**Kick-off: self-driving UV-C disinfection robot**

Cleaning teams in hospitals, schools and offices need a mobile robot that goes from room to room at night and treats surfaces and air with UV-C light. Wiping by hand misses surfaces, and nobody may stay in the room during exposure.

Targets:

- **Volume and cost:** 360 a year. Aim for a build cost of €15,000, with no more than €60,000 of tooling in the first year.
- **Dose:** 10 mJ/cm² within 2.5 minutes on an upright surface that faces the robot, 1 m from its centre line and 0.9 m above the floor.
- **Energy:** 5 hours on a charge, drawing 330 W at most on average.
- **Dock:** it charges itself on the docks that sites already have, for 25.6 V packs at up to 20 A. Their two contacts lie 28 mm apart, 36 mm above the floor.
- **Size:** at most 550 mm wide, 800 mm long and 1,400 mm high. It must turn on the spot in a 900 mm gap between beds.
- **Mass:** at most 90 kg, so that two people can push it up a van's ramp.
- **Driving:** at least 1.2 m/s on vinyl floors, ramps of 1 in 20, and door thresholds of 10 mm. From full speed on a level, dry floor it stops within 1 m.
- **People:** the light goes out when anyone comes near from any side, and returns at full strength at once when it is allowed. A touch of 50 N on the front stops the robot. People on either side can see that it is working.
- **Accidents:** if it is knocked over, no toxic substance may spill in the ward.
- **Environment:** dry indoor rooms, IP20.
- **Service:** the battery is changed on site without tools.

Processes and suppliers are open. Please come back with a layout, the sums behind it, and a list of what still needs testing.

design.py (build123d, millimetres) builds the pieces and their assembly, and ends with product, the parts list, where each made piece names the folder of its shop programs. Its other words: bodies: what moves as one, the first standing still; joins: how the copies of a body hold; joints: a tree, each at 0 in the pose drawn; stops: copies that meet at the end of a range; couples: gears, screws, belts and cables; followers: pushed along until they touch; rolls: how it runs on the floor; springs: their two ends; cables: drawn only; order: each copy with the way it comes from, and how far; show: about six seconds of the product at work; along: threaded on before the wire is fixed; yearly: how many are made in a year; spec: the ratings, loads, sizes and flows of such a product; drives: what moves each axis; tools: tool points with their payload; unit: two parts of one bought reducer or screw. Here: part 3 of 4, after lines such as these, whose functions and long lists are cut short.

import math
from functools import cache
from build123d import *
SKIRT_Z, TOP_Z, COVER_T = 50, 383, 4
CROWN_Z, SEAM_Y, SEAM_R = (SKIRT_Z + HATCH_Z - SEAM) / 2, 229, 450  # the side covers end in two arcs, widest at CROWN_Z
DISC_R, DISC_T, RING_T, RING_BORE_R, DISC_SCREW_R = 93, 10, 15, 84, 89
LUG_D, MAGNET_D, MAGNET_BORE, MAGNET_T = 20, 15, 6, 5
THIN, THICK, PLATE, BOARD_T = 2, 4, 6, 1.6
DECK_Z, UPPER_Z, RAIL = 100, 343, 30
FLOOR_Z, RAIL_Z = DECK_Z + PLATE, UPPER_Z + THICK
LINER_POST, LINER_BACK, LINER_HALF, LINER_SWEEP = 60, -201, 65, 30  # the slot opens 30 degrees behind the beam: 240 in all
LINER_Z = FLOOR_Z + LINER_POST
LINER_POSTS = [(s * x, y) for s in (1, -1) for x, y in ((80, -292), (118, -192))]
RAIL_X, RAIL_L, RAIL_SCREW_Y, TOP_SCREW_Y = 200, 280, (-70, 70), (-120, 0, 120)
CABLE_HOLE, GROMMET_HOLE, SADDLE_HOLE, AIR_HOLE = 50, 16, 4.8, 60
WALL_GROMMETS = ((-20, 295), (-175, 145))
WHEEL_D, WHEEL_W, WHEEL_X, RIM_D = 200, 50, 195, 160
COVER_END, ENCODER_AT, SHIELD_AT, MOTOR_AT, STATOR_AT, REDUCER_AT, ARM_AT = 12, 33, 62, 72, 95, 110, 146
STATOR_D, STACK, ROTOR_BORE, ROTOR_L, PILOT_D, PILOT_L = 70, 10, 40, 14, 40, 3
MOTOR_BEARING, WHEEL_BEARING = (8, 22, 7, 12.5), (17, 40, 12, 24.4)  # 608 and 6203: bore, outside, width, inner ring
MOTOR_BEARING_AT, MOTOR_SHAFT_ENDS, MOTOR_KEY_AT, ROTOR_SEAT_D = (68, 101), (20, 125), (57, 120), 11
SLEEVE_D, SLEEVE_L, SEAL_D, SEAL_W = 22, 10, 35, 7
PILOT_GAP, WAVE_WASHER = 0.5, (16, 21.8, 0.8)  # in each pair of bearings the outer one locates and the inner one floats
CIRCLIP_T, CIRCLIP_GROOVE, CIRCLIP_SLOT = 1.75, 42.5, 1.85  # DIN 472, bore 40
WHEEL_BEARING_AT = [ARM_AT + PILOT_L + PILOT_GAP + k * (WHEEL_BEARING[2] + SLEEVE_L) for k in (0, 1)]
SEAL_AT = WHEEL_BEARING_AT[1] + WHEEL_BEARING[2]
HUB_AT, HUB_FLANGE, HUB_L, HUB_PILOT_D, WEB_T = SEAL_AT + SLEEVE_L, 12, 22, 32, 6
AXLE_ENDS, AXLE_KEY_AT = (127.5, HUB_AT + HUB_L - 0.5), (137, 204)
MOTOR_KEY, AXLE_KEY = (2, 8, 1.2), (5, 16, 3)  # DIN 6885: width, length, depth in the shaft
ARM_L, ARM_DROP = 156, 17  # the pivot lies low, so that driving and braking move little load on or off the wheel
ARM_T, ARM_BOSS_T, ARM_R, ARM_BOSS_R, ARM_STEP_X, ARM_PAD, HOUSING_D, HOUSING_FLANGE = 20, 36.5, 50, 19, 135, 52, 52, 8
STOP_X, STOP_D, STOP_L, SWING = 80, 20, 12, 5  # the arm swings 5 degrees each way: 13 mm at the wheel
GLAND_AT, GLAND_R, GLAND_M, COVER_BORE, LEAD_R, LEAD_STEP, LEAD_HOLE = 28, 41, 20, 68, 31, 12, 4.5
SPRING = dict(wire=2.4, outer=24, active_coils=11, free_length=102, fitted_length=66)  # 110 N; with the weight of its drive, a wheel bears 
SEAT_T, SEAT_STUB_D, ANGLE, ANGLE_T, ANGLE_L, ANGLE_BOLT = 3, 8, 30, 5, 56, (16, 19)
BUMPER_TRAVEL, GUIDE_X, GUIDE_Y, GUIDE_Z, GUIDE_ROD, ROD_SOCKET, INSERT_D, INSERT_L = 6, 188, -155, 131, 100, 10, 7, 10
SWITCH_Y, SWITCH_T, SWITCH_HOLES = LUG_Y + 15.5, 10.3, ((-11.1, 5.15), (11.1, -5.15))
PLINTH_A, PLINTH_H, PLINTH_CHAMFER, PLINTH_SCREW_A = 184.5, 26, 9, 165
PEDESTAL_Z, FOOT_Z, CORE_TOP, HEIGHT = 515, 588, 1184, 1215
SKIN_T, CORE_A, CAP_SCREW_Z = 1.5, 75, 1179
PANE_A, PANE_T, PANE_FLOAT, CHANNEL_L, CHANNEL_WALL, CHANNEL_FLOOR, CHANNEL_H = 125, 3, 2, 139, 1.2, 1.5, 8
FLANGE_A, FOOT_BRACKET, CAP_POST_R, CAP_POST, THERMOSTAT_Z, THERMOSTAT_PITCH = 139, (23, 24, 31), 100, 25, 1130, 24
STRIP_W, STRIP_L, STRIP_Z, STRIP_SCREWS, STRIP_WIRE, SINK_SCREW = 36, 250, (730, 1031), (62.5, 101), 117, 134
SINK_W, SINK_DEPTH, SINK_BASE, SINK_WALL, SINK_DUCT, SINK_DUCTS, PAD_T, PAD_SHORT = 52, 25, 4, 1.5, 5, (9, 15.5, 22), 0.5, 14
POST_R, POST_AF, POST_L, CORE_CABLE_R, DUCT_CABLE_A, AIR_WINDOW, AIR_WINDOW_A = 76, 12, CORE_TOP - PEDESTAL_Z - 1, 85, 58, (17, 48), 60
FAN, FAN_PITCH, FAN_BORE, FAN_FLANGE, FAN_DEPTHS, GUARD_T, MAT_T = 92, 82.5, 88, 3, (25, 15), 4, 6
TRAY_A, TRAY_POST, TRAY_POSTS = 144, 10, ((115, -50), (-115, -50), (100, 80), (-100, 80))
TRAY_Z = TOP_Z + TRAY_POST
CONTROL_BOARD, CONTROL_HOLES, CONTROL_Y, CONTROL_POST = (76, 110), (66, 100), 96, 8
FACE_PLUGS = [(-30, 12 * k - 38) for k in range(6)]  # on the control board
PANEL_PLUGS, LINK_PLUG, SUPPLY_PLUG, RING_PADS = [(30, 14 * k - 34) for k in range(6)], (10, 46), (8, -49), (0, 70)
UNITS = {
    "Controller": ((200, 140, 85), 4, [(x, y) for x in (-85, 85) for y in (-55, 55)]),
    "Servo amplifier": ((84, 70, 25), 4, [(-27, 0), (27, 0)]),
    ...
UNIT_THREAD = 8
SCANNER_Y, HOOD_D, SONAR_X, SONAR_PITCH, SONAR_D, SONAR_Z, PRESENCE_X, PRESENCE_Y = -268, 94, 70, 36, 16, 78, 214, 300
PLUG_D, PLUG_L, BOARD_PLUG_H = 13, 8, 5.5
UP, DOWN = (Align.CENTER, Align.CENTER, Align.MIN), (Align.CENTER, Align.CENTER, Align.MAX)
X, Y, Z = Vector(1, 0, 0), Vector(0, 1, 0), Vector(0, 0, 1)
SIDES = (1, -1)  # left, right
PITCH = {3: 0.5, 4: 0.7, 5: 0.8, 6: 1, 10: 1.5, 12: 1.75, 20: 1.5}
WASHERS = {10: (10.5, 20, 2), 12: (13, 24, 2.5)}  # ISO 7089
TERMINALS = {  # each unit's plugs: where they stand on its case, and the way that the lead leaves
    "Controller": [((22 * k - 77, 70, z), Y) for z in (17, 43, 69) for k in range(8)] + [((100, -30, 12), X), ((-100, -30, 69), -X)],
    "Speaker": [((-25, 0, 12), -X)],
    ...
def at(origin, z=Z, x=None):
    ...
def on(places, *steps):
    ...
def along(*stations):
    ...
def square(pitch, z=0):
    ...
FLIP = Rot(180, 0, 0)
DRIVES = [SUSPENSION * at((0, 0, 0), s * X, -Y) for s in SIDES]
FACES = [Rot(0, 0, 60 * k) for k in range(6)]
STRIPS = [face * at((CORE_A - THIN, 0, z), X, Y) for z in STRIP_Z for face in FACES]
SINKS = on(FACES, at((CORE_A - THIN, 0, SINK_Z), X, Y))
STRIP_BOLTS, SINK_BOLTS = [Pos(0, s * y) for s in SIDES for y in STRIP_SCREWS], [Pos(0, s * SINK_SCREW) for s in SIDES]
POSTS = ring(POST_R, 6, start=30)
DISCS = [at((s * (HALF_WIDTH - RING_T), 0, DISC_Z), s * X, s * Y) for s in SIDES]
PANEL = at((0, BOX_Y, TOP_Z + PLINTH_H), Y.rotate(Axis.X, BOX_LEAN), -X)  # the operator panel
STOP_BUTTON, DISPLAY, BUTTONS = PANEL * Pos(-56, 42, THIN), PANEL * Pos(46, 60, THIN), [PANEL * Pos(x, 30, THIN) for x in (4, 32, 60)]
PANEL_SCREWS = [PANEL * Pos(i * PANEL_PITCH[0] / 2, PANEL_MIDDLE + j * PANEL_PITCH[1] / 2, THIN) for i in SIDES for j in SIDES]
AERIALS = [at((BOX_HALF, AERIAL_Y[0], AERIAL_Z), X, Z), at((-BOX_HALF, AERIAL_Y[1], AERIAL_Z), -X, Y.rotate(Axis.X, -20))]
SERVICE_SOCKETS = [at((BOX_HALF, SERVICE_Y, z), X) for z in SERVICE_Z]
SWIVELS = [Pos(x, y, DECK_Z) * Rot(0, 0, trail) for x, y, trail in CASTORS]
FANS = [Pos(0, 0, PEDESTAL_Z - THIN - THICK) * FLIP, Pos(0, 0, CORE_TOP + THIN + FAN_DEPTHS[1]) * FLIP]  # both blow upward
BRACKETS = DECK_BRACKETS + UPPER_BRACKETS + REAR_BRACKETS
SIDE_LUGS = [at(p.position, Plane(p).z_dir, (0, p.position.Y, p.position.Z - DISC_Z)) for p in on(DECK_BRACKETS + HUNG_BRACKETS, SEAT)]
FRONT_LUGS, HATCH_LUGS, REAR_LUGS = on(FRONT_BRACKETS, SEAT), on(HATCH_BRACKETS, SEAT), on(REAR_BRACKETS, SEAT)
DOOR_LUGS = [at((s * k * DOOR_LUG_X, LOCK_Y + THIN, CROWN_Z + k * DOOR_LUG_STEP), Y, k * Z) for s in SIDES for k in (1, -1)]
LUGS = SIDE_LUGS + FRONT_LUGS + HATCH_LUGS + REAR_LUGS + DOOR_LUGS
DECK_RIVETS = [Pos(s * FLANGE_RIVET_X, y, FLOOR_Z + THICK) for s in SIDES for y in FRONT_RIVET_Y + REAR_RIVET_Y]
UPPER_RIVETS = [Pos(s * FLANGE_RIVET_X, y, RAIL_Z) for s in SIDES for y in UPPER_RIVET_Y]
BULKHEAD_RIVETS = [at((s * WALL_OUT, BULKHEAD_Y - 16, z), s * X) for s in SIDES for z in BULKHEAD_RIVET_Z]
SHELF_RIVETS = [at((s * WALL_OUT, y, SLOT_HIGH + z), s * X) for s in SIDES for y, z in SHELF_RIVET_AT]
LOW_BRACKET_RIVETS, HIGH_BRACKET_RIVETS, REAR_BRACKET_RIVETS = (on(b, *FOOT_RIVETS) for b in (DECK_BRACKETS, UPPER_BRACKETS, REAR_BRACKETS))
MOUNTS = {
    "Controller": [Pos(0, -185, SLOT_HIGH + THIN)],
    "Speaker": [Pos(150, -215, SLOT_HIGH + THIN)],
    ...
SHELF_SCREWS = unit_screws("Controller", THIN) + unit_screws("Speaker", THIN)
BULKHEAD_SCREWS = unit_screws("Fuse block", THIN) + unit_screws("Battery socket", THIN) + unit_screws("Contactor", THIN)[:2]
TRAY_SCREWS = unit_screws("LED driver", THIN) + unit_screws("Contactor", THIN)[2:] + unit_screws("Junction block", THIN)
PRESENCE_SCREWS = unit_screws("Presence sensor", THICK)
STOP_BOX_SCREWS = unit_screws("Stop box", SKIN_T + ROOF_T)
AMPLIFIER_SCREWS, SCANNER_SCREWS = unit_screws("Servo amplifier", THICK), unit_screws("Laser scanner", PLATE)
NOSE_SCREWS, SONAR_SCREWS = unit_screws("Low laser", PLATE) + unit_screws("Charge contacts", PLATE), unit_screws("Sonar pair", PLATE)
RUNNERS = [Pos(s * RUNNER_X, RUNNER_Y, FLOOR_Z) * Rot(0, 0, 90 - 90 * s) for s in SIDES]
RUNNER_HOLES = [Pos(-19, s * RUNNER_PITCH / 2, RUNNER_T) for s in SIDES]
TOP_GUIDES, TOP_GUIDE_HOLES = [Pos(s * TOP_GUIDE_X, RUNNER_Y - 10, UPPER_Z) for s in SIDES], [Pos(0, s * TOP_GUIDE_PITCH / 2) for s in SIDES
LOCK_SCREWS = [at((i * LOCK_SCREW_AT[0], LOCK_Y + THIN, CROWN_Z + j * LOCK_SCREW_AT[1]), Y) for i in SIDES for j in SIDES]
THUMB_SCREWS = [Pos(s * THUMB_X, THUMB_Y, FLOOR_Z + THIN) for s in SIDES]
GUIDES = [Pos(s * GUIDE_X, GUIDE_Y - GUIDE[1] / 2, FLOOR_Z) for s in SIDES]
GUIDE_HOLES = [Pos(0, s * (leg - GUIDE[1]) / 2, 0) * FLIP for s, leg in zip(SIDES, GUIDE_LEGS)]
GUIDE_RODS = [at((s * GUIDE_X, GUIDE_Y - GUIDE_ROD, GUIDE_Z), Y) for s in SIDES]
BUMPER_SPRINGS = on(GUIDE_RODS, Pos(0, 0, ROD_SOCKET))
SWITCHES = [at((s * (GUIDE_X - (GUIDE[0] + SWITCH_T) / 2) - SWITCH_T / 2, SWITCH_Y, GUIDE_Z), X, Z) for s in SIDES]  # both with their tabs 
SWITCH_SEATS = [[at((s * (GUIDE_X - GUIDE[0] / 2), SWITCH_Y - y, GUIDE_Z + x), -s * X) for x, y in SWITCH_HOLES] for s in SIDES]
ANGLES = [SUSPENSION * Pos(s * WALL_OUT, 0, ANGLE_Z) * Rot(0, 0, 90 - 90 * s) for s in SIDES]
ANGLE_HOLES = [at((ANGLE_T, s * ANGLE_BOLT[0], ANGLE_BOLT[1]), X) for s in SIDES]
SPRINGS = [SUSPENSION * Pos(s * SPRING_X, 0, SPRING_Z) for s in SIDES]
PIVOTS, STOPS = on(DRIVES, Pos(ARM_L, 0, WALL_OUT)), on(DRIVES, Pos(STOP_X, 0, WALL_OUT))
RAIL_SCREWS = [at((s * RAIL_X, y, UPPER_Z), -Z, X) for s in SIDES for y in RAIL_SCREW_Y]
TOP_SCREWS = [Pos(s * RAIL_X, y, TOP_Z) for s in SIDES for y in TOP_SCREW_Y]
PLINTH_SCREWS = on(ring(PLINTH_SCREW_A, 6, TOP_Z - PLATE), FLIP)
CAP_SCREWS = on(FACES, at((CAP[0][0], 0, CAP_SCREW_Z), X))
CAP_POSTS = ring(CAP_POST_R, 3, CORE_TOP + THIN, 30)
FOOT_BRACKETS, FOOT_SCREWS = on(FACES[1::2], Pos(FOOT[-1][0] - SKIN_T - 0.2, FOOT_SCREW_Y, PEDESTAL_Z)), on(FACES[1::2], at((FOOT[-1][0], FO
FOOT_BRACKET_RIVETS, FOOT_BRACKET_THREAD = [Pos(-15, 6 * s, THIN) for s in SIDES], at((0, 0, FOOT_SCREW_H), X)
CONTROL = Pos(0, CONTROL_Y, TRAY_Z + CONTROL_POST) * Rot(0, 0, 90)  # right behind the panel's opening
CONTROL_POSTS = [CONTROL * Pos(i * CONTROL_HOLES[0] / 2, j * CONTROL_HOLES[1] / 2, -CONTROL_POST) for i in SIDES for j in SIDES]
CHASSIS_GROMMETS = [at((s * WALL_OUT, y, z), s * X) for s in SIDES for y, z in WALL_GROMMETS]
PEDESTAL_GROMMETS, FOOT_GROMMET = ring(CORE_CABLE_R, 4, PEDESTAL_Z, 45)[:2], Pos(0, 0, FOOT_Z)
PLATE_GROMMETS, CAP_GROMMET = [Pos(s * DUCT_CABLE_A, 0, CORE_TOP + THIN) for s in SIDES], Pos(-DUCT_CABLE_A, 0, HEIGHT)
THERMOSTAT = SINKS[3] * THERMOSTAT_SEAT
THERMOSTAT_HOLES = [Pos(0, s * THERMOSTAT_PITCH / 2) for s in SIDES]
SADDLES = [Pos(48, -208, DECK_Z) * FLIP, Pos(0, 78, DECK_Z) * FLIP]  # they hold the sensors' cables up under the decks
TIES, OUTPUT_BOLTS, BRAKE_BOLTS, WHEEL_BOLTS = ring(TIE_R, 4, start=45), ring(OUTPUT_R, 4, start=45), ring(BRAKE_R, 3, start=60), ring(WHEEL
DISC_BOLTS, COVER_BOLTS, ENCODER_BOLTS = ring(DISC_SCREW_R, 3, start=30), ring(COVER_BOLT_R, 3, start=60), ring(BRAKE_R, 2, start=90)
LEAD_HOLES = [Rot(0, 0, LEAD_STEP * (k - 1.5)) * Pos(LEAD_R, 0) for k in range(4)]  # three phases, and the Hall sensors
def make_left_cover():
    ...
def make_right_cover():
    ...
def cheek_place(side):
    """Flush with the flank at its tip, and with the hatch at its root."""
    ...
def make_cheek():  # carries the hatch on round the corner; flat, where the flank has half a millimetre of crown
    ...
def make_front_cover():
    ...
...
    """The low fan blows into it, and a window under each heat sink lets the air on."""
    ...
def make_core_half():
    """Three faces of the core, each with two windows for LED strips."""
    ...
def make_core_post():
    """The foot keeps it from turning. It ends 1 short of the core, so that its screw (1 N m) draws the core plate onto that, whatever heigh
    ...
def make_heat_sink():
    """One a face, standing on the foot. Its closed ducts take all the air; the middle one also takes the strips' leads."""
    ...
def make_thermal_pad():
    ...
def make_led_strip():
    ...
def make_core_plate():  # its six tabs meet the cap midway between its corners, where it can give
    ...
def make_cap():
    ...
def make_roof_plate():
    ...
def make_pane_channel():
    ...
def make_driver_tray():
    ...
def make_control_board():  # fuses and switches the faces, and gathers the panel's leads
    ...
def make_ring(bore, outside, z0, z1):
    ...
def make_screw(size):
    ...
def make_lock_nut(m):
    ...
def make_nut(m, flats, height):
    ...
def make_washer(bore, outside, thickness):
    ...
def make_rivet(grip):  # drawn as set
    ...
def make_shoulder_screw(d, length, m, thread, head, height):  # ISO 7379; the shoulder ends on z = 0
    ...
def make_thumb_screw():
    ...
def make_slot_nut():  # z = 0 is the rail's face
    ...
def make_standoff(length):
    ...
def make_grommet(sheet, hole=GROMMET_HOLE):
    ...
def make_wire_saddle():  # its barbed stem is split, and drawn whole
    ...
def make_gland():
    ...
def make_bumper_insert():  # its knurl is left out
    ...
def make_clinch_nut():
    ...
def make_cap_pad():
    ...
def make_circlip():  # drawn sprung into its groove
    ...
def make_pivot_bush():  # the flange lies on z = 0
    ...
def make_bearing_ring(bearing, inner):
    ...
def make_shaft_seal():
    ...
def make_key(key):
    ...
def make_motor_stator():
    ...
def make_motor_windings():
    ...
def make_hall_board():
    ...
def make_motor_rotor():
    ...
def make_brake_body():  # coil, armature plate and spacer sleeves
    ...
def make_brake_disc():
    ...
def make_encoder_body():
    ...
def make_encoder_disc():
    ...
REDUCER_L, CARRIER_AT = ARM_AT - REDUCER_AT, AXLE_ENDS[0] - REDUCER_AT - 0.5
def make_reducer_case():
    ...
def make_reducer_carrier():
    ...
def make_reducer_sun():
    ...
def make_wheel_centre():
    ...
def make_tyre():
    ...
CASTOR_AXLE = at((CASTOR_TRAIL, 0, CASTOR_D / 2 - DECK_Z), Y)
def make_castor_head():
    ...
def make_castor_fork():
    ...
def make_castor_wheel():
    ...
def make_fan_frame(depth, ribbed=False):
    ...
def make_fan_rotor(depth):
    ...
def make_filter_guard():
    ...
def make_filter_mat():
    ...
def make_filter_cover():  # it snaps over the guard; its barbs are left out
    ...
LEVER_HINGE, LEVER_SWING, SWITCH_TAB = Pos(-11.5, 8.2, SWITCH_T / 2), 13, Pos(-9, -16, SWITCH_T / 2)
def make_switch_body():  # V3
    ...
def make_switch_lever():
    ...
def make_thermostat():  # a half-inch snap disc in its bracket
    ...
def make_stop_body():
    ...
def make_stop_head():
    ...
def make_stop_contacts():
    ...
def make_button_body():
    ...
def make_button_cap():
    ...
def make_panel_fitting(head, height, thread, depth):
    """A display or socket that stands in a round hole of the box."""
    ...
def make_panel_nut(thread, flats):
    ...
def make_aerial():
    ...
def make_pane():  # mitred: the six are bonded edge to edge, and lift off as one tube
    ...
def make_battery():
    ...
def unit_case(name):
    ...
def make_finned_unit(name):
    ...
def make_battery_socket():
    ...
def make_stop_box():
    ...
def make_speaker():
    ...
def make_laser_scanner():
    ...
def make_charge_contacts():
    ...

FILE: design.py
def make_sonar_pair():
    with BuildPart() as sonar:
        add(unit_case("Sonar pair"))
        with Locations(*[at((s * SONAR_PITCH / 2, -UNITS["Sonar pair"][0][1] / 2, DECK_Z - SONAR_Z), -Y) for s in SIDES]):
            Cylinder(SONAR_D / 2, 14, align=UP)
    return sonar.part


# ================================================================ Where every copy stands
HERE = [Pos()]


def axial(*stations, flip=False):
    """In both drive modules."""
    return on(DRIVES, *[place * FLIP if flip else place for place in along(*stations)])


def above(places, z, flip=False):
    return on(places, Pos(0, 0, z) * FLIP if flip else Pos(0, 0, z))


ROTOR_AT = STATOR_AT - (STACK + ROTOR_L) / 2
PANES = on(FACES, Pos(PANE_A, 0, PEDESTAL_Z))
FAN_SCREWS, FILTER = above(square(FAN_PITCH), CORE_TOP, True), FANS[0] * Pos(0, 0, FAN_DEPTHS[0])
BOX_SIDE = Pos(BOX_PLINTH_X, BOX_PLINTH_Y - BOX_PLINTH_L / 2, TOP_Z)
SCREWS = {
    "Tie screw": ("ISO4762 M4x55", on(axial(SHIELD_AT), *on(TIES, FLIP))),
    "Brake screw": ("ISO4762 M3x35", on(axial(ENCODER_AT), *on(BRAKE_BOLTS, FLIP))),
    "Encoder screw": ("ISO7380 M3x8", on(axial(ENCODER_AT - 3), *on(ENCODER_BOLTS, FLIP))),
    "Drive cover screw": ("ISO7380 M3x8", on(axial(SHIELD_AT - 3), *on(COVER_BOLTS, FLIP))),
    "Output screw": ("ISO4762 M5x35", on(axial(ARM_AT + ARM_T + HOUSING_FLANGE), *OUTPUT_BOLTS)),
    "Axle screw": ("ISO7380 M6x12", axial(HUB_AT + HUB_L + 1.5)),
    "Wheel screw": ("ISO7380 M6x16", on(axial(HUB_AT + HUB_FLANGE + WEB_T), *WHEEL_BOLTS)),
    "Angle screw": ("ISO4762 M6x20", on(ANGLES, *ANGLE_HOLES)),
    "Guide screw": ("ISO4762 M5x16", above(on(GUIDES, *GUIDE_HOLES), PLATE)),
    "Switch screw": ("ISO4762 M3x16", above(sum(SWITCH_SEATS, []), SWITCH_T)),
    "Scanner screw": ("ISO7380 M5x12", SCANNER_SCREWS),
    "Sensor screw": ("ISO10642 M4x12", NOSE_SCREWS + SONAR_SCREWS),
    "Runner screw": ("ISO10642 M4x10", on(RUNNERS, *RUNNER_HOLES)),
    "Battery guide screw": ("ISO7380 M4x16", above(on(TOP_GUIDES, *TOP_GUIDE_HOLES), THICK)),
    "Presence screw": ("ISO10642 M4x10", PRESENCE_SCREWS),
    "Amplifier screw": ("ISO7380 M4x10", AMPLIFIER_SCREWS),
    "Shelf screw": ("ISO7380 M4x8", SHELF_SCREWS),
    "Bulkhead screw": ("ISO7380 M4x8", BULKHEAD_SCREWS),
    "Liner screw": ("ISO7380 M4x8", [Pos(x, y, LINER_Z + THIN) for x, y in LINER_POSTS]),
    "Lock plate screw": ("ISO7380 M6x12", LOCK_SCREWS),
    "Rail screw": ("ISO7380 M6x12", RAIL_SCREWS),
    "Top plate screw": ("ISO10642 M6x14", TOP_SCREWS),
    "Disc screw": ("ISO7380 M3x12", on(DISCS, *above(DISC_BOLTS, -BOARD_T, True))),
    "Plinth screw": ("ISO4762 M6x14", PLINTH_SCREWS),
    "Flange screw": ("ISO7380 M6x20", above(POSTS, PEDESTAL_Z - THIN - THICK, True)),
    "Post screw": ("ISO7380 M6x16", above(POSTS, CORE_TOP + THIN)),
    "Thermostat screw": ("ISO7380 M3x4", above(on([THERMOSTAT], *THERMOSTAT_HOLES), 0.7)),
    "Driver screw": ("ISO7380 M4x8", TRAY_SCREWS),
    "Tray screw": ("ISO7380 M4x8", [Pos(x, y, TRAY_Z + THIN) for x, y in TRAY_POSTS]),
    "Board screw": ("ISO7380 M3x6", above(CONTROL_POSTS, CONTROL_POST + BOARD_T)),
    "Fan screw": ("ISO7380 M4x12", FAN_SCREWS),
    "Filter screw": ("ISO10642 M4x40", on([FILTER], *square(FAN_PITCH, GUARD_T))),
    "Panel screw": ("ISO7380 M4x8", PANEL_SCREWS),
    "Foot screw": ("ISO7380 M4x6", FOOT_SCREWS),
    "Sink screw": ("ISO7380 M3x6", on(STRIPS, *above(SINK_BOLTS, THIN))),
    "Strip screw": ("ISO7380 M3x6", on(STRIPS, *above(STRIP_BOLTS, PAD_T + BOARD_T))),
    "Cap screw": ("ISO7380 M3x4", CAP_SCREWS),
    "Stop box screw": ("ISO7380 M4x20", STOP_BOX_SCREWS),
}

RIVETS = {  # grip, places
    "Deck rivet": (PLATE + THICK, DECK_RIVETS),
    "Upper deck rivet": (2 * THICK, UPPER_RIVETS),
    "Wall rivet": (THICK + THIN, BULKHEAD_RIVETS + SHELF_RIVETS + REAR_BRACKET_RIVETS),
    "Low bracket rivet": (PLATE + THIN, LOW_BRACKET_RIVETS),
    "High bracket rivet": (THICK + THIN, HIGH_BRACKET_RIVETS),
    "Foot rivet": (2 * THIN + THICK, on(FOOT_BRACKETS, *FOOT_BRACKET_RIVETS)),
}
PLACES = {
    **dict.fromkeys(["Front deck", "Rear deck", "Left wall", "Right wall", "Upper deck", "Bulkhead", "Shelf", "Slot liner", "Slot wall", "Top plate", "Lock plate", "Battery", "Front cover", "Bumper", "Bumper rim",
                     "Left bumper lug", "Right bumper lug", "Left cover", "Right cover", "Battery door", "Hatch", "Pedestal", "Tower flange", "Rear box", "Core foot",
                     "Core plate", "Cap", "Driver tray"], HERE),
    **{name: places for name, (_, places) in (SCREWS | RIVETS).items()},
    **MOUNTS,
    **dict.fromkeys(["Castor head", "Castor fork"], SWIVELS), "Castor wheel": on(SWIVELS, CASTOR_AXLE), "Castor washer": above(SWIVELS, PLATE), "Castor nut": above(SWIVELS, PLATE + WASHERS[12][2]),
    "Cover bracket": BRACKETS, "Magnet": LUGS, "Side lug": SIDE_LUGS, "Door lug": DOOR_LUGS[:2], "Door lug B": DOOR_LUGS[2:], "Rear lug A": REAR_LUGS[:2], "Rear lug B": REAR_LUGS[2:],
    "Left front lug": FRONT_LUGS[:1], "Right front lug": FRONT_LUGS[1:], "Left hatch lug": HATCH_LUGS[:1], "Right hatch lug": HATCH_LUGS[1:],
    "Rear corner": [Pos(), Pos(0, 0, 2 * CROWN_Z) * Rot(0, 180, 0)], "Cheek": [cheek_place(s) for s in SIDES], "Light ring": DISCS, "Light disc": above(DISCS, RING_T - DISC_T), "Ring board": above(DISCS, -BOARD_T), "Slot end": [DISCS[0], DISCS[1] * Rot(0, 0, 180)],
    "Battery runner": RUNNERS, "Battery guide": TOP_GUIDES, "Thumb screw": THUMB_SCREWS, "Liner post": [Pos(x, y, FLOOR_Z) for x, y in LINER_POSTS], "Wall grommet": CHASSIS_GROMMETS,
    "Deck grommet": along(RAIL_Z), "Top plate grommet": along(TOP_Z), "Wire saddle": SADDLES, "Thermostat": [THERMOSTAT],
    "Payload rail": [Pos(s * RAIL_X, 0, RAIL_Z + RAIL / 2) for s in SIDES], "Slot nut": [Pos(p.position.X, p.position.Y, RAIL_Z) * FLIP for p in RAIL_SCREWS] + above(TOP_SCREWS, -PLATE),
    "Guide block": GUIDES, "Guide rod": GUIDE_RODS, "Bumper insert": GUIDE_RODS, "Bumper spring": BUMPER_SPRINGS, "Bumper switch": SWITCHES, "Switch lever": on(SWITCHES, LEVER_HINGE),
    "Cross bar": [DRIVES[0] * Pos(ARM_L, 0)], "Pivot washer": PIVOTS, "Pivot screw": above(PIVOTS, WASHERS[12][2]),
    "Stop washer": STOPS, **dict.fromkeys(["Stop screw", "Stop sleeve"], above(STOPS, WASHERS[10][2])), "Stop nut": above(STOPS, -THICK, True),
    "Wheel spring": SPRINGS, "Spring seat": on(SPRINGS, Pos(), Pos(0, 0, SPRING["fitted_length"]) * FLIP), "Spring angle": ANGLES, "Angle nut": above(SCREWS["Angle screw"][1], -ANGLE_T - THICK, True),
    "Swing arm": axial(ARM_AT), "Pivot bush": on(on(axial(ARM_AT), Pos(ARM_L, 0)), *BUSH_SEATS), "Bearing housing": axial(ARM_AT), "Circlip": axial(WHEEL_BEARING_AT[1] - CIRCLIP_T), "Shaft seal": axial(SEAL_AT + SEAL_W + 0.5, flip=True),
    **dict.fromkeys(["Wheel bearing outer ring", "Wheel bearing inner ring"], axial(*WHEEL_BEARING_AT)), **dict.fromkeys(["Motor bearing outer ring", "Motor bearing inner ring"], axial(*MOTOR_BEARING_AT)),
    "Axle": DRIVES, "Axle sleeve": axial(WHEEL_BEARING_AT[1] - SLEEVE_L, SEAL_AT), "Axle key": on(DRIVES, *key_seats(WHEEL_BEARING[0], AXLE_KEY, AXLE_KEY_AT)), "Wheel hub": axial(HUB_AT),
    "Axle washer": axial(HUB_AT + HUB_L), **dict.fromkeys(["Wheel centre", "Tyre"], axial(WHEEL_X)), **dict.fromkeys(["Reducer case", "Reducer carrier", "Reducer sun"], axial(REDUCER_AT)),
    "Motor housing": axial(MOTOR_AT), **dict.fromkeys(["Motor stator", "Motor windings", "Hall board"], axial(STATOR_AT, flip=True)), **dict.fromkeys(["Motor rotor", "Rotor hub"], axial(ROTOR_AT)),
    "Wave washer": axial(MOTOR_BEARING_AT[0], flip=True), "Motor shaft": DRIVES, "Motor key": on(DRIVES, *key_seats(MOTOR_BEARING[0], MOTOR_KEY, MOTOR_KEY_AT)), **dict.fromkeys(["End shield", "Drive cover"], axial(SHIELD_AT)),
    **dict.fromkeys(["Brake body", "Brake disc"], axial(SHIELD_AT, flip=True)), **dict.fromkeys(["Encoder body", "Encoder disc"], axial(ENCODER_AT, flip=True)), "Cable gland": on(DRIVES, at((GLAND_R, 0, GLAND_AT), X)),
    "Plinth": on(FACES, Pos(PLINTH_A, 0, TOP_Z)), "Rear box plinth": [Pos(0, BOX_PLINTH_Y, TOP_Z) * Rot(0, 0, 90)], "Left box plinth": [BOX_SIDE], "Right box plinth": [Pos(-2 * BOX_PLINTH_X, 0) * BOX_SIDE * Rot(0, 0, 180)],
    **dict.fromkeys(["Stop button body", "Stop button head", "Stop button contacts"], [STOP_BUTTON]), "Stop button nut": [STOP_BUTTON * FLIP], "Display": [DISPLAY], "Display nut": [DISPLAY * FLIP],
    **dict.fromkeys(["Push button body", "Push button cap"], BUTTONS), "Push button nut": on(BUTTONS, FLIP), "Aerial": AERIALS, "Aerial nut": on(AERIALS, FLIP),
    "Service socket": SERVICE_SOCKETS, "Socket nut": on(SERVICE_SOCKETS, FLIP), "Pedestal grommet": PEDESTAL_GROMMETS, "Foot grommet": [FOOT_GROMMET], "Plate grommet": PLATE_GROMMETS,
    "Cap grommet": [CAP_GROMMET], "Stop box head": above(MOUNTS["Stop box"], UNITS["Stop box"][0][2]),
    "Tray post": [Pos(x, y, TOP_Z) for x, y in TRAY_POSTS], "Board standoff": CONTROL_POSTS, "Control board": [CONTROL], "Panel": [PANEL], "Panel nut": above(PANEL_SCREWS, -2 * THIN, True),
    "Core post": above(POSTS, PEDESTAL_Z), "Core half": FACES[::3], "Foot bracket": FOOT_BRACKETS, "Heat sink": SINKS, "Thermal pad": STRIPS, "LED strip": above(STRIPS, PAD_T),
    **dict.fromkeys(["Low fan frame", "Low fan rotor"], FANS[:1]), **dict.fromkeys(["Top fan frame", "Top fan rotor"], FANS[1:]),
    "Fan nut": above(FAN_SCREWS, -THIN - FAN_FLANGE, True), **dict.fromkeys(["Filter guard", "Filter mat", "Filter cover"], [FILTER]), "Filter nut": square(FAN_PITCH, PEDESTAL_Z),
    **dict.fromkeys(["Cap post", "Cap pad"], CAP_POSTS), "Roof plate": along(HEIGHT),
    "Pane": above(PANES, CHANNEL_FLOOR), "Pane channel": PANES + above(PANES, CORE_TOP - PEDESTAL_Z, True),
}


def copies(part, name):
    return [place * part for place in PLACES[name]]


def screws(name):
    return copies(make_screw(SCREWS[name][0]), name)


def rivets(name):
    return copies(make_rivet(RIVETS[name][0]), name)


if __name__ == "__main__":
    assembly = Compound(children=[
        *copies(make_front_deck(), "Front deck"),  # Front deck
        *copies(make_rear_deck(), "Rear deck"),  # Rear deck
        *copies(make_left_wall(), "Left wall"),  # Left wall
        *copies(make_right_wall(), "Right wall"),  # Right wall
        *copies(make_upper_deck(), "Upper deck"),  # Upper deck
        *copies(make_bulkhead(), "Bulkhead"),  # Bulkhead
        *copies(make_shelf(), "Shelf"),  # Shelf
        *copies(make_slot_liner(), "Slot liner"),  # Slot liner
        *copies(make_slot_wall(), "Slot wall"),  # Slot wall
        *copies(make_top_plate(), "Top plate"),  # Top plate
        *copies(make_cover_bracket(), "Cover bracket"),  # Cover bracket
        *copies(make_payload_rail(), "Payload rail"),  # Payload rail
        *copies(make_battery_runner(), "Battery runner"),  # Battery runner
        *copies(make_battery_guide(), "Battery guide"),  # Battery guide
        *copies(make_lock_plate(), "Lock plate"),  # Lock plate
        *copies(make_cross_bar(), "Cross bar"),  # Cross bar
        *copies(make_spring_angle(), "Spring angle"),  # Spring angle
        *copies(make_spring_seat(), "Spring seat"),  # Spring seat
        *copies(make_wheel_spring(), "Wheel spring"),  # Wheel spring
        *copies(make_swing_arm(), "Swing arm"),  # Swing arm
        *copies(make_bearing_housing(), "Bearing housing"),  # Bearing housing
        *copies(make_axle(), "Axle"),  # Axle
        *copies(make_axle_sleeve(), "Axle sleeve"),  # Axle sleeve
        *copies(make_wheel_hub(), "Wheel hub"),  # Wheel hub
        *copies(make_motor_housing(), "Motor housing"),  # Motor housing
        *copies(make_end_shield(), "End shield"),  # End shield
        *copies(make_motor_shaft(), "Motor shaft"),  # Motor shaft
        *copies(make_rotor_hub(), "Rotor hub"),  # Rotor hub
        *copies(make_drive_cover(), "Drive cover"),  # Drive cover
        *copies(make_guide_block(), "Guide block"),  # Guide block
        *copies(make_bumper_spring(), "Bumper spring"),  # Bumper spring
        *copies(make_bumper(), "Bumper"),  # Bumper
        *copies(make_bumper_rim(), "Bumper rim"),  # Bumper rim
        *copies(make_left_bumper_lug(), "Left bumper lug"),  # Left bumper lug
        *copies(make_right_bumper_lug(), "Right bumper lug"),  # Right bumper lug
        *copies(make_front_cover(), "Front cover"),  # Front cover
        *copies(make_left_front_lug(), "Left front lug"),  # Left front lug
        *copies(make_right_front_lug(), "Right front lug"),  # Right front lug
        *copies(make_left_cover(), "Left cover"),  # Left cover
        *copies(make_right_cover(), "Right cover"),  # Right cover
        *copies(make_cheek(), "Cheek"),  # Cheek
        *copies(make_side_lug(), "Side lug"),  # Side lug
        *copies(make_light_ring(), "Light ring"),  # Light ring
        *copies(make_light_disc(), "Light disc"),  # Light disc
        *copies(make_ring_board(), "Ring board"),  # Ring board
        *copies(make_slot_end(), "Slot end"),  # Slot end
        *copies(make_rear_corner(), "Rear corner"),  # Rear corner
        *copies(make_rear_lug_a(), "Rear lug A"),  # Rear lug A
        *copies(make_rear_lug_b(), "Rear lug B"),  # Rear lug B
        *copies(make_battery_door(), "Battery door"),  # Battery door
        *copies(make_door_lug(), "Door lug"),  # Door lug
        *copies(make_door_lug_b(), "Door lug B"),  # Door lug B
        *copies(make_hatch(), "Hatch"),  # Hatch
        *copies(make_left_hatch_lug(), "Left hatch lug"),  # Left hatch lug
        *copies(make_right_hatch_lug(), "Right hatch lug"),  # Right hatch lug
        *copies(make_driver_tray(), "Driver tray"),  # Driver tray
        *copies(make_control_board(), "Control board"),  # Control board
        *copies(make_plinth(), "Plinth"),  # Plinth
        *copies(make_rear_box_plinth(), "Rear box plinth"),  # Rear box plinth
        *copies(make_left_box_plinth(), "Left box plinth"),  # Left box plinth
        *copies(make_right_box_plinth(), "Right box plinth"),  # Right box plinth
        *copies(make_pedestal(), "Pedestal"),  # Pedestal
        *copies(make_tower_flange(), "Tower flange"),  # Tower flange
        *copies(make_rear_box(), "Rear box"),  # Rear box
        *copies(make_panel(), "Panel"),  # Panel
        *copies(make_foot_bracket(), "Foot bracket"),  # Foot bracket
        *copies(make_core_post(), "Core post"),  # Core post
        *copies(make_core_foot(), "Core foot"),  # Core foot
        *copies(make_core_half(), "Core half"),  # Core half
        *copies(make_heat_sink(), "Heat sink"),  # Heat sink
        *copies(make_thermal_pad(), "Thermal pad"),  # Thermal pad
        *copies(make_led_strip(), "LED strip"),  # LED strip
        *copies(make_pane_channel(), "Pane channel"),  # Pane channel
        *copies(make_core_plate(), "Core plate"),  # Core plate
        *copies(make_cap(), "Cap"),  # Cap
        *copies(make_roof_plate(), "Roof plate"),  # Roof plate
        *copies(make_motor_stator(), "Motor stator"),  # Motor stator
        *copies(make_motor_windings(), "Motor windings"),  # Motor windings
        *copies(make_hall_board(), "Hall board"),  # Hall board
        *copies(make_motor_rotor(), "Motor rotor"),  # Motor rotor
        *copies(make_brake_body(), "Brake body"),  # Brake body
        *copies(make_brake_disc(), "Brake disc"),  # Brake disc
        *copies(make_encoder_body(), "Encoder body"),  # Encoder body
        *copies(make_encoder_disc(), "Encoder disc"),  # Encoder disc
        *copies(make_reducer_case(), "Reducer case"),  # Reducer case
        *copies(make_reducer_carrier(), "Reducer carrier"),  # Reducer carrier
        *copies(make_reducer_sun(), "Reducer sun"),  # Reducer sun
        *copies(make_shaft_seal(), "Shaft seal"),  # Shaft seal
        *copies(make_circlip(), "Circlip"),  # Circlip
        *copies(make_pivot_bush(), "Pivot bush"),  # Pivot bush
        *copies(make_wheel_centre(), "Wheel centre"),  # Wheel centre
        *copies(make_tyre(), "Tyre"),  # Tyre
        *copies(make_castor_head(), "Castor head"),  # Castor head
        *copies(make_castor_fork(), "Castor fork"),  # Castor fork
        *copies(make_castor_wheel(), "Castor wheel"),  # Castor wheel
        *copies(make_battery(), "Battery"),  # Battery
        *copies(make_battery_socket(), "Battery socket"),  # Battery socket
        *copies(make_speaker(), "Speaker"),  # Speaker
        *copies(make_laser_scanner(), "Laser scanner"),  # Laser scanner
        *copies(make_charge_contacts(), "Charge contacts"),  # Charge contacts
        *copies(make_sonar_pair(), "Sonar pair"),  # Sonar pair
        *copies(make_switch_lever(), "Switch lever"),  # Switch lever
        *copies(make_thermostat(), "Thermostat"),  # Thermostat
        *copies(make_wire_saddle(), "Wire saddle"),  # Wire saddle
        *copies(make_aerial(), "Aerial"),  # Aerial
        *copies(make_pane(), "Pane"),  # Pane
        *copies(make_thumb_screw(), "Thumb screw"),  # Thumb screw
        *copies(make_slot_nut(), "Slot nut"),  # Slot nut
        *copies(make_bearing_ring(WHEEL_BEARING, False), "Wheel bearing outer ring"),  # Wheel bearing outer ring
        *copies(make_bearing_ring(WHEEL_BEARING, True), "Wheel bearing inner ring"),  # Wheel bearing inner ring
        *copies(make_bearing_ring(MOTOR_BEARING, False), "Motor bearing outer ring"),  # Motor bearing outer ring
        *copies(make_bearing_ring(MOTOR_BEARING, True), "Motor bearing inner ring"),  # Motor bearing inner ring
        *copies(make_key(AXLE_KEY), "Axle key"),  # Axle key
        *copies(make_key(MOTOR_KEY), "Motor key"),  # Motor key
        *copies(make_washer(6.4, 25, 1.5), "Axle washer"),  # Axle washer
        *copies(make_washer(*WAVE_WASHER), "Wave washer"),  # Wave washer
        *copies(make_washer(*WASHERS[12]), "Pivot washer"),  # Pivot washer
        *copies(make_washer(*WASHERS[10]), "Stop washer"),  # Stop washer
        *copies(make_gland(), "Cable gland"),  # Cable gland
        *copies(make_shoulder_screw(16, 40.2, 12, 18, 24, 10), "Pivot screw"),  # Pivot screw
        *copies(make_shoulder_screw(12, STOP_L, 10, 16, 18, 8), "Stop screw"),  # Stop screw
        *copies(make_ring(12, STOP_D, 0, STOP_L), "Stop sleeve"),  # Stop sleeve
        *copies(make_nut(10, 16, 8.4), "Stop nut"),  # Stop nut
        *copies(make_lock_nut(6), "Angle nut"),  # Angle nut
        *copies(make_washer(*WASHERS[12]), "Castor washer"),  # Castor washer
        *copies(make_lock_nut(12), "Castor nut"),  # Castor nut
        *copies(make_shoulder_screw(8, GUIDE_ROD, 6, 11, 13, 5.5), "Guide rod"),  # Guide rod
        *copies(make_bumper_insert(), "Bumper insert"),  # Bumper insert
        *copies(make_switch_body(), "Bumper switch"),  # Bumper switch
        *copies(make_finned_unit("Controller"), "Controller"),  # Controller
        *copies(make_finned_unit("LED driver"), "LED driver"),  # LED driver
        *copies(unit_case("Servo amplifier"), "Servo amplifier"),  # Servo amplifier
        *copies(unit_case("Fuse block"), "Fuse block"),  # Fuse block
        *copies(unit_case("Contactor"), "Contactor"),  # Contactor
        *copies(unit_case("Low laser"), "Low laser"),  # Low laser
        *copies(unit_case("Presence sensor"), "Presence sensor"),  # Presence sensor
        *copies(unit_case("Junction block"), "Junction block"),  # Junction block
        *copies(make_standoff(LINER_POST), "Liner post"),  # Liner post
        *copies(make_standoff(TRAY_POST), "Tray post"),  # Tray post
        *copies(make_standoff(CAP_POST), "Cap post"),  # Cap post
        *copies(make_cap_pad(), "Cap pad"),  # Cap pad
        *copies(make_ring(3, 4.2, 0, CONTROL_POST), "Board standoff"),  # Board standoff
        *copies(make_grommet(THICK), "Wall grommet"),  # Wall grommet
        *copies(make_grommet(THICK, CABLE_HOLE), "Deck grommet"),  # Deck grommet
        *copies(make_grommet(PLATE, CABLE_HOLE), "Top plate grommet"),  # Top plate grommet
        *copies(make_grommet(THIN), "Pedestal grommet"),  # Pedestal grommet
        *copies(make_grommet(SKIN_T), "Foot grommet"),  # Foot grommet
        *copies(make_grommet(THIN), "Plate grommet"),  # Plate grommet
        *copies(make_grommet(SKIN_T), "Cap grommet"),  # Cap grommet
        *copies(make_ring(MAGNET_BORE, MAGNET_D, 0, MAGNET_T), "Magnet"),  # Magnet
        *copies(make_stop_body(), "Stop button body"),  # Stop button body
        *copies(make_stop_head(), "Stop button head"),  # Stop button head
        *copies(make_stop_contacts(), "Stop button contacts"),  # Stop button contacts
        *copies(make_ring(22, 29, THIN, THIN + 6), "Stop button nut"),  # Stop button nut
        *copies(make_stop_box(), "Stop box"),  # Stop box
        *copies(make_stop_head(), "Stop box head"),  # Stop box head
        *copies(make_button_body(), "Push button body"),  # Push button body
        *copies(make_button_cap(), "Push button cap"),  # Push button cap
        *copies(make_panel_nut(16, 18), "Push button nut"),  # Push button nut
        *copies(make_panel_fitting(29, 6, 22, 20), "Display"),  # Display
        *copies(make_panel_nut(22, 25), "Display nut"),  # Display nut
        *copies(make_panel_fitting(15, 6, 12, 10), "Service socket"),  # Service socket
        *copies(make_panel_nut(12, 15), "Socket nut"),  # Socket nut
        *copies(make_panel_nut(6.35, 8), "Aerial nut"),  # Aerial nut
        *copies(make_fan_frame(FAN_DEPTHS[0], ribbed=True), "Low fan frame"),  # Low fan frame
        *copies(make_fan_rotor(FAN_DEPTHS[0]), "Low fan rotor"),  # Low fan rotor
        *copies(make_fan_frame(FAN_DEPTHS[1]), "Top fan frame"),  # Top fan frame
        *copies(make_fan_rotor(FAN_DEPTHS[1]), "Top fan rotor"),  # Top fan rotor
        *copies(make_lock_nut(4), "Fan nut"),  # Fan nut
        *copies(make_filter_guard(), "Filter guard"),  # Filter guard
        *copies(make_filter_mat(), "Filter mat"),  # Filter mat
        *copies(make_filter_cover(), "Filter cover"),  # Filter cover
        *copies(make_clinch_nut(), "Filter nut"),  # Filter nut
        *copies(make_clinch_nut(), "Panel nut"),  # Panel nut
        *screws("Tie screw"),  # Tie screw
        *screws("Brake screw"),  # Brake screw
        *screws("Encoder screw"),  # Encoder screw
        *screws("Drive cover screw"),  # Drive cover screw
        *screws("Output screw"),  # Output screw
        *screws("Axle screw"),  # Axle screw
        *screws("Wheel screw"),  # Wheel screw
        *screws("Angle screw"),  # Angle screw
        *screws("Guide screw"),  # Guide screw
        *screws("Switch screw"),  # Switch screw
        *screws("Scanner screw"),  # Scanner screw
        *screws("Sensor screw"),  # Sensor screw
        *screws("Runner screw"),  # Runner screw
        *screws("Battery guide screw"),  # Battery guide screw
        *screws("Presence screw"),  # Presence screw
        *screws("Amplifier screw"),  # Amplifier screw
        *screws("Shelf screw"),  # Shelf screw
        *screws("Bulkhead screw"),  # Bulkhead screw
        *screws("Liner screw"),  # Liner screw
        *screws("Lock plate screw"),  # Lock plate screw
        *screws("Rail screw"),  # Rail screw
        *screws("Top plate screw"),  # Top plate screw
        *screws("Disc screw"),  # Disc screw
        *screws("Plinth screw"),  # Plinth screw
        *screws("Flange screw"),  # Flange screw
        *screws("Post screw"),  # Post screw
        *screws("Thermostat screw"),  # Thermostat screw
        *screws("Driver screw"),  # Driver screw
        *screws("Tray screw"),  # Tray screw
        *screws("Board screw"),  # Board screw
        *screws("Fan screw"),  # Fan screw
        *screws("Filter screw"),  # Filter screw
        *screws("Panel screw"),  # Panel screw
        *screws("Foot screw"),  # Foot screw
        *screws("Sink screw"),  # Sink screw
        *screws("Strip screw"),  # Strip screw
        *screws("Cap screw"),  # Cap screw
        *screws("Stop box screw"),  # Stop box screw
        *rivets("Deck rivet"),  # Deck rivet
        *rivets("Upper deck rivet"),  # Upper deck rivet
        *rivets("Wall rivet"),  # Wall rivet
        *rivets("Low bracket rivet"),  # Low bracket rivet
        *rivets("High bracket rivet"),  # High bracket rivet
        *rivets("Foot rivet"),  # Foot rivet
    ])

# ================================================================ Wiring
def spot(place, x=0, y=0, z=0):
    return (place * Pos(x, y, z)).position


def port(unit, k, copy=0):
    point, way = TERMINALS[unit][k]
    return spot(MOUNTS[unit][copy], *(Vector(point) + way * PLUG_L))


def board_plug(place):
    return spot(CONTROL, *place, BOARD_T + BOARD_PLUG_H)


def cable(d, colour, *corners, bodies=("frame", "frame")):
    """Straight runs, bent at a little over three diameters. A corner may give only what changes, with None for the rest."""
    path = [Vector(corners[0])]
    for corner in corners[1:]:
        path.append(Vector(*(old if new is None else new for old, new in zip(path[-1], corner))))
    ways = [(b - a).normalized() for a, b in zip(path, path[1:])]
    through = [(bodies[0], path[0], ways[0])]
    for corner, before, after in zip(path[1:], ways, ways[1:]):
        setback = 3.2 * d * math.tan(math.radians(before.get_angle(after)) / 2)
        through += [(bodies[1], corner - before * setback, before), (bodies[1], corner + after * setback, after)]
    through.append((bodies[1], path[-1], ways[-1]))
    return {"d": d, "finish": f"{colour} rubber", "through": [[body, xyz(point), xyz(way)] for body, point, way in through]}


def xyz(vector):
    return [round(value, 4) for value in vector]


def to(x=None, y=None, z=None):
    return x, y, z


DROP_Y, NOSE_DROP_Y, BELLY_Z, AMPLIFIER_Y = -14, -147, 88, MOUNTS["Servo amplifier"][0].position.Y  # the lanes that the harness keeps to


def side_cables(i, s, side):
    arm, drive, lane = (f"{side} arm",) * 2, DRIVES[i], lambda k: port("Controller", k if s > 0 else k + 7 - 2 * (k % 8))
    logic, power, command, motor = (port("Servo amplifier", k, i) for k in range(4))
    tab, (ring_y, ring_z), (switch_y, switch_z) = (SWITCHES[i] * SWITCH_TAB).position, *WALL_GROMMETS
    pads, aerial, presence = spot(DISCS[i], *RING_PADS, -BOARD_T - BOARD_PLUG_H), spot(AERIALS[i], z=-10), port("Presence sensor", 0, i)
    feed = [to(z=power.Z), to(66, -14)] if s > 0 else [to(z=power.Z + 7), to(-66), to(y=-40, z=power.Z)]
    leads = zip(((3.4, "brown"), (3.4, "black"), (3.4, "blue"), (3, "grey")), on([drive], *LEAD_HOLES))
    return [
        cable(10, "red", port("Contactor", 3 - i), *feed, to(y=AMPLIFIER_Y), power),
        cable(4, "red", lane(23), to(y=-45), to(s * 88, z=255), to(z=logic.Z), to(y=AMPLIFIER_Y), logic),
        cable(5, "grey", lane(7), to(y=DROP_Y), to(z=command.Z), to(y=AMPLIFIER_Y), command),
        cable(12, "orange", spot(drive, GLAND_R - 8, 0, GLAND_AT), spot(drive, 131, 0, GLAND_AT), to(y=AMPLIFIER_Y, z=motor.Z), motor, bodies=(arm[0], "frame")),
        *[cable(*lead, spot(hole, z=GLAND_AT), spot(hole, z=STATOR_AT - STACK - 6.2), bodies=arm) for lead, hole in leads],
        cable(2.4, "red", spot(drive, 31.5, 0, GLAND_AT + 3), spot(drive, 29, 0, ENCODER_AT + 14), bodies=arm),
        cable(3, "grey", spot(drive, GLAND_R - 8, 0, GLAND_AT - 2), spot(drive, 20, 0, GLAND_AT - 2), bodies=arm),
        cable(4, "grey", lane(6), to(y=DROP_Y), to(z=180), to(y=switch_y + 20), to(z=switch_z), to(s * 80, switch_y), to(tab.X), to(y=tab.Y + 12, z=tab.Z), tab),
        cable(4, "grey", lane(4), to(y=DROP_Y), to(z=200), to(s * 6, z=160), to(z=BELLY_Z), to(y=160), to(s * SONAR_X, 250), port("Sonar pair", 0, i)),
        cable(4, "blue", lane(15), to(y=ring_y + 2.5), to(s * 110, z=ring_z), to(s * 175), to(y=90), to(s * 205, z=pads.Z), to(y=pads.Y), pads),  # a loop, so that the cover comes off before its plug
        cable(4, "yellow", lane(22), to(y=ring_y - 2.5), to(s * 160), to(s * 170, presence.Y, presence.Z), presence),
        cable(3, "black", lane(13), to(y=-60), to(s * 19, -30), to(y=3), to(z=452), to(s * 40, 85), to(s * 78, 135, aerial.Z), to(y=aerial.Y), aerial),
    ]

def core_cables():
    """Three faces go through each of the pedestal's grommets, and up the heat sinks' middle ducts; the top fan and the thermostat share the left one, and the upper stop button the right one."""
    runs, (left, right), strip = [], (place.position for place in PEDESTAL_GROMMETS), CORE_A - THIN + PAD_T - BOARD_PLUG_H
    low, high, next_low = STRIP_Z[0] - STRIP_WIRE, STRIP_Z[0] + STRIP_WIRE, STRIP_Z[1] - STRIP_WIRE
    for s, grommet, plugs, faces in ((1, left, FACE_PLUGS[:3], (5, 1, 0)), (-1, right, FACE_PLUGS[:2:-1], (4, 2, 3))):
        for k, (plug, face) in enumerate(zip(plugs, (FACES[n] for n in faces))):
            hole = grommet + Vector(3.3 * s, 0).rotate(Axis.Z, 90 * k * s)
            past_post = [[to(z=548), to(s * 36, 30, 556)], [to(z=538)], [to(z=528), to(s * 42, 36, 536)]][k]
            runs.append(cable(3, "white", board_plug(plug), to(z=419 + 6 * k), to(hole.X, hole.Y), *past_post, spot(face, DUCT_CABLE_A, 0, 570), to(z=low), spot(face, strip, 0, low)))
            runs.append(cable(3, "white", spot(face, strip, 0, high), spot(face, DUCT_CABLE_A, 0, high), to(z=next_low), spot(face, strip, 0, next_low)))
    runs.append(cable(2.6, "yellow", spot(STOP_BUTTON, 5, 12, -47), to(y=130), to(z=497), to(-20, right.Y - 3.3), to(right.X), to(z=526), to(-50, 38, 528), to(-DUCT_CABLE_A - 1, 3.3, 555), to(z=port("Stop box", 0).Z)))
    fan_z = FANS[0].position.Z - FAN_DEPTHS[0] / 2
    runs.append(cable(2.6, "black", port("Junction block", 1), to(z=fan_z), to(60, 0), to(FAN / 2)))
    runs.append(cable(2.6, "black", port("Junction block", 3), to(z=445), to(left.X, left.Y - 3.3, 470), to(z=526), to(50, 38, 528), to(DUCT_CABLE_A + 1, 3.3, 555), to(z=CORE_TOP + 12.5), to(FAN / 2)))
    for k, s in enumerate(SIDES):
        tab = spot(THERMOSTAT, 0, 6 * s, 20)
        runs.append(cable(1.4, "yellow", port("Junction block", 2) + 2 * s * X, to(z=480 + 2 * s), to(left.X + 24, left.Y - 24), to(left.X + 0.6 * s, left.Y - 0.6 * s), to(z=565), to(0.6 * s, -0.8 * s, 572), to(z=tab.Z), tab))
    return runs


def panel_cables():
    """Those of the panel lie in loops, so that it comes off before their plugs."""
    plugs, runs = [board_plug(place) for place in PANEL_PLUGS], []
    for k, (fitting, depth) in enumerate([*[(button, 33) for button in BUTTONS], (DISPLAY, 20)]):
        runs.append(cable(3, "grey", plugs[k], to(z=484 - 6 * k), to(y=104 - 6 * k), to(fitting.position.X), spot(fitting, z=-depth - 22), spot(fitting, z=-depth)))
    for k, socket in enumerate(SERVICE_SOCKETS):
        end = spot(socket, z=-10)
        runs.append(cable(3, "grey", plugs[4 + k], to(z=420 + 5 * k), to(y=148 + 5 * k), to(40), to(76, 160, end.Z), to(y=end.Y), end))
    for s in SIDES:
        contact = spot(STOP_BUTTON, 5 * s, 0, -47)
        runs.append(cable(4, "yellow", port("Controller", 12) - 2.2 * s * X, to(y=10), to(z=440), to(-10 - 3 * s, 55), to(contact.X, 110 + 3 * s, 458), to(y=150, z=contact.Z), contact))
    return runs


def harness():
    supply, link = spot(CONTROL, SUPPLY_PLUG[0], -CONTROL_BOARD[1] / 2, 7), board_plug(LINK_PLUG)
    tower, coil, driver_in, driver_out, enable = port("Contactor", 1, 1), port("Contactor", 4, 1), *(port("LED driver", k) for k in range(3))
    charge, scanner, low_laser, junction = port("Battery socket", 2), port("Laser scanner", 0), port("Low laser", 0), port("Junction block", 0)
    front, rear = port("Presence sensor", 0, 2), port("Presence sensor", 0, 3)
    return [
        *[cable(7, colour, port("Battery socket", k), port("Fuse block", k)) for k, colour in enumerate(("red", "black"))],
        cable(8, "red", port("Charge contacts", 0), to(y=NOSE_DROP_Y), to(z=178), to(y=-30), to(charge.X, 0, charge.Z), charge),
        *[cable(6, colour, port("Fuse block", 2) + 3.2 * s * Z, port("Contactor", 0) + 3.2 * s * Z) for s, colour in zip(SIDES, ("red", "black"))],
        cable(7, "red", port("Fuse block", 3), port("Controller", 9)),
        cable(4, "yellow", port("Controller", 14), port("Contactor", 4)),
        cable(4, "yellow", port("Controller", 18), to(y=-70), to(-6, -40), to(y=-17), to(z=460), to(coil.X, coil.Y), coil),
        cable(4, "yellow", port("Controller", 21), to(y=-70), to(enable.X, -40), to(y=-8), to(z=enable.Z), enable),
        cable(5, "grey", port("Controller", 20), to(y=-70), to(7, -45), to(y=-17), to(z=442), to(junction.X, junction.Y), junction),
        cable(4, "yellow", port("Controller", 25), to(-124), to(z=front.Z), to(front.X), front),
        cable(4, "yellow", port("Controller", 19), to(y=-80), to(rear.X, -60), to(y=19), to(z=rear.Z + 3), to(y=200), to(y=240, z=rear.Z), rear),
        cable(4, "grey", port("Controller", 24), port("Speaker", 0)),
        cable(6, "grey", port("Controller", 2), to(y=DROP_Y), to(z=195), to(y=NOSE_DROP_Y), to(z=scanner.Z), scanner),
        cable(4, "grey", port("Controller", 5), to(y=DROP_Y), to(z=195), to(y=NOSE_DROP_Y), to(z=BELLY_Z), to(SADDLES[0].position.X, -195), to(y=low_laser.Y), low_laser),
        cable(7, "red", port("Fuse block", 4), to(y=-9), to(z=tower.Z), tower),
        cable(7, "red", port("Contactor", 2, 1), to(y=driver_in.Y, z=driver_in.Z), driver_in),
        cable(6, "red", driver_out, to(110), to(y=supply.Y), supply),
        cable(5, "grey", port("Controller", 11), to(y=-70), to(-6, -45), to(y=8), to(z=444), to(link.X, link.Y), link),
        *side_cables(0, 1, "left"), *side_cables(1, -1, "right"), *core_cables(), *panel_cables(),
    ]


# ================================================================ The product
ALL, LEFT, RIGHT = (0, 1), (0, 2), (1, 2)  # a share of a piece's copies: which, of how many


def names(*pieces, share=ALL):
    which, parts = share
    return [f"{piece}-{k + 1}" for piece in pieces for count in [len(PLACES[piece]) // parts] for k in range(which * count, (which + 1) * count)]


def pairs(first, second, how):
    """Joins the copies of two pieces in turn; the fewer each take several."""
    first, second = (names(pieces) if isinstance(pieces, str) else pieces for pieces in (first, second))
    return [[copy, second[k * len(second) // len(first)], how] for k, copy in enumerate(first)]


def made(material, finish, *pieces):
    return {piece: {"folder": piece.lower().replace(" ", "_"), "material": material, "finish": finish} for piece in pieces}


def bought(name, **parts):
    return {piece.replace("_", " "): {"bought": name, "material": material, "finish": finish, "grams": grams, **({"threads": threads} if threads else {})} for piece, (material, finish, grams, *threads) in parts.items()}


def thread(m, start, end, male=False, pitch=None, place=Pos()):
    return {"male": male, "d": m, "pitch": pitch or PITCH[m], "from": xyz(spot(place, z=start)), "to": xyz(spot(place, z=end))}


def unit(piece, name, material, finish, grams):
    _, m, spots = UNITS[piece]
    return bought(name, **{piece: (material, finish, grams, *[thread(m, 0, UNIT_THREAD, place=Pos(x, y)) for x, y in spots])})


SHEET, BAR, EXTRUSION, BRIGHT, BLACK, GREY = "aluminium 5052-H32", "aluminium 6061-T6", "aluminium 6063-T6", "aluminium", "#17181c paint", "#b4b7bb plastic"
ZINC, STEEL, BRASS, STAINLESS, RUBBER = ("mild steel", "zinc steel"), ("steel", "blackened steel"), ("brass", "nickel"), ("stainless steel 304", "stainless steel"), ("rubber EPDM", "black rubber")
PIECES = {
    **made(SHEET, BRIGHT, "Rear deck", "Left wall", "Right wall", "Upper deck", "Bulkhead", "Top plate", "Driver tray", "Pedestal", "Tower flange", "Rear box", "Panel"),
    **made(SHEET, BLACK, "Core foot", "Core half"),
    **made(SHEET, "#e8501e paint", "Cap"),
    **made("mild steel S235", "zinc steel", "Front deck"),
    **made("steel DC01", "zinc steel", "Cover bracket", "Lock plate", "Foot bracket"),
    **made("steel DC01", BLACK, "Shelf", "Slot liner", "Slot wall", "Core plate"),
    **made(EXTRUSION, BRIGHT, "Payload rail", "Spring angle", "Plinth", "Rear box plinth", "Left box plinth", "Right box plinth", "Heat sink"),
    **made(BAR, BRIGHT, "Swing arm", "Bearing housing", "Motor housing", "Core post"),
    **made("aluminium 7075-T6", BRIGHT, "Wheel hub"),
    **made("steel C45", "zinc steel", "Cross bar"),
    **made("steel C45", "steel", "Axle", "Axle sleeve", "End shield", "Motor shaft", "Rotor hub"),
    **made("spring steel", "zinc steel", "Wheel spring", "Bumper spring"),
    **made("acetal (POM)", "black plastic", "Battery runner", "Battery guide", "Spring seat", "Guide block"),
    **made("ABS", "#eceef2 plastic", "Front cover", "Bumper", "Bumper rim", "Rear corner", "Battery door", "Hatch"),
    **made("ABS", GREY, "Left cover", "Right cover", "Cheek", "Side lug", "Left bumper lug", "Right bumper lug"),
    **made("PA6-GF30", "black plastic", "Drive cover"),
    **made("PA12", GREY, "Slot end", "Door lug", "Door lug B", "Rear lug A", "Rear lug B", "Left front lug", "Right front lug", "Left hatch lug", "Right hatch lug"),
    **made("acrylic", "#b9b2ff plastic", "Light ring"),
    **made("acrylic", "#f2f2fa plastic", "Light disc"),
    **made("acrylic", "clear", "Roof plate"),
    **made("silicone", "#c8cacd rubber", "Pane channel", "Thermal pad"),
    **made("FR4", "white", "LED strip", "Ring board"),
    **made("FR4", "green", "Control board"),
    **{name: {"bought": size} for name, (size, _) in SCREWS.items()},
    "Cap screw": {"bought": SCREWS["Cap screw"][0], "finish": "blackened steel"},
    "Sink screw": {"bought": SCREWS["Sink screw"][0], "finish": "blackened steel"},
    **{name: {"bought": f"blind rivet 4.8 x {grip + 4 + 2 * (grip > 8)}, dome, aluminium", "material": "aluminium AlMg3.5", "finish": BRIGHT, "grams": 1.4, "set": True} for name, (grip, _) in RIVETS.items()},
    **{name: {"bought": size} for name, size in {
        "Stop nut": "ISO4032 M10", "Stop washer": "ISO7089 M10", "Pivot washer": "ISO7089 M12", "Angle nut": "ISO7040 M6", "Fan nut": "ISO10511 M4", "Castor nut": "ISO7040 M12", "Castor washer": "ISO7089 M12", "Bumper insert": "INSERT M6x10",
        "Board standoff": "STANDOFF M3x8", "Filter nut": "CLINCH M4", "Panel nut": "CLINCH M4", "Wheel bearing outer ring": "BEARING 6203", "Wheel bearing inner ring": "BEARING 6203",
        "Motor bearing outer ring": "BEARING 608", "Motor bearing inner ring": "BEARING 608"}.items()},
    **bought("frameless torque motor 70 x 10, bore 40, 0.75 N m, 24 V, Hall sensors", Motor_stator=("laminated silicon steel", "steel", 89), Motor_windings=("copper, potted", "copper", 103),
             Hall_board=("FR4", "green", 3), Motor_rotor=("steel ring with neodymium magnets", "nickel", 72)),
    **bought("spring-applied brake 1 N m, 24 V 9 W, bore 8, 56 x 29", Brake_body=(*ZINC, 305, *[thread(3, SHIELD_AT - ENCODER_AT, SHIELD_AT - ENCODER_AT - 6.5, place=p) for p in ENCODER_BOLTS]), Brake_disc=("steel hub, aluminium disc with linings", "black", 25)),
    **bought("optical kit encoder, 512 lines, 5 V, bore 8", Encoder_body=("PC", "black plastic", 14), Encoder_disc=("aluminium", BRIGHT, 4)),
    **bought("planetary reducer 20:1, 90 x 36, 30 N m, keyed bores 8 and 17", Reducer_carrier=("steel", "steel", 300), Reducer_sun=("steel", "steel", 15),
             Reducer_case=(*STEEL, 1100, *[thread(4, 0, 11, place=p) for p in TIES], *[thread(5, REDUCER_L, REDUCER_L - 10, place=p) for p in OUTPUT_BOLTS])),
    **bought("drive wheel 200 x 50, foam-filled non-marking tyre, five holes on 52", Wheel_centre=("aluminium", "#85878c paint", 560), Tyre=("polyurethane rubber", "#8b8d92 rubber", 520)),
    **bought("swivel castor, stem 75 x 25, M12 x 25, 60 kg", Castor_head=(*ZINC, 69, thread(12, 0, 25, True)), Castor_fork=(*STEEL, 118), Castor_wheel=("rubber", "#2a2b2f rubber", 101)),
    **bought("rotary shaft seal 22 x 35 x 7, type A, nbr", Shaft_seal=("rubber NBR", "black rubber", 9)),
    **bought("bore circlip DIN 472 40 x 1.75, groove 42.5 x 1.85", Circlip=("spring steel", "blackened steel", 5)),
    **bought("cable gland M20 x 1.5, cable 7 to 13 mm, nylon, IP68", Cable_gland=("pa6", "black plastic", 13, thread(GLAND_M, 0, -8, True))),
    **bought("flanged sintered bush 16 x 22 x 16, flange 28 x 3", Pivot_bush=("sintered bronze", "bronze", 24)),
    **bought("parallel key DIN6885 A 5 x 5 x 16, steel C45", Axle_key=("steel C45", "steel", 3)),
    **bought("parallel key DIN6885 A 2 x 2 x 8, steel C45", Motor_key=("steel C45", "steel", 0.25)),
    **bought("penny washer M6, 25 x 1.5, zinc steel", Axle_washer=(*ZINC, 5.4)),
    **bought("shoulder screw 16 x 40, M12, ISO 7379, 12.9", Pivot_screw=(*STEEL, 110, thread(12, 0, -18, True))),
    **bought("shoulder screw 12 x 12, M10, ISO 7379, 12.9", Stop_screw=(*STEEL, 34, thread(10, 0, -16, True))),
    **bought("wave washer for a 608 bearing, 22 x 16, 2 high when free, 30 N at 0.8", Wave_washer=("spring steel", "steel", 0.3)),
    **bought("shoulder screw 8 x 100, M6, ISO 7379, 12.9", Guide_rod=(*STEEL, 46, thread(6, 0, -11, True))),
    **bought("rubber buffer sleeve 20 x 12 x 12, 90 Shore A", Stop_sleeve=(*RUBBER, 3)),
    **bought("knurled thumb screw M5 x 8, with collar, head 20 x 11.5", Thumb_screw=(*ZINC, 15, thread(5, 0, -8, True))),
    **bought("T-slot nut for 30 x 30 profile, slot 8, M6, drop-in, steel", Slot_nut=(*ZINC, 10, thread(6, -1, -7.2))),
    **bought("hexagon spacer M4 x 60, with stud, brass", Liner_post=(*BRASS, 21, thread(4, 0, -8, True), thread(4, LINER_POST, LINER_POST - 7.5))),
    **bought("hexagon spacer M4 x 10, with stud, brass", Tray_post=(*BRASS, 3.6, thread(4, 0, -8, True), thread(4, TRAY_POST, TRAY_POST - 7.5))),
    **bought("hexagon spacer M4 x 25, with stud, brass", Cap_post=(*BRASS, 9, thread(4, 0, -8, True), thread(4, CAP_POST, CAP_POST - 7.5))),
    **bought("self-adhesive rubber pad 12 x 2.5", Cap_pad=(*RUBBER, 0.3)),
    **{name: {"bought": f"push-in rubber grommet, hole {hole}, bore {hole - 4}, panel {sheet}", "material": "rubber", "finish": "black rubber", "grams": round(0.09 * hole, 1), "flexible": True}
       for name, sheet, hole in (("Wall grommet", THICK, GROMMET_HOLE), ("Pedestal grommet", THIN, GROMMET_HOLE), ("Foot grommet", SKIN_T, GROMMET_HOLE), ("Plate grommet", THIN, GROMMET_HOLE), ("Cap grommet", SKIN_T, GROMMET_HOLE),
                                 ("Deck grommet", THICK, CABLE_HOLE), ("Top plate grommet", PLATE, CABLE_HOLE))},
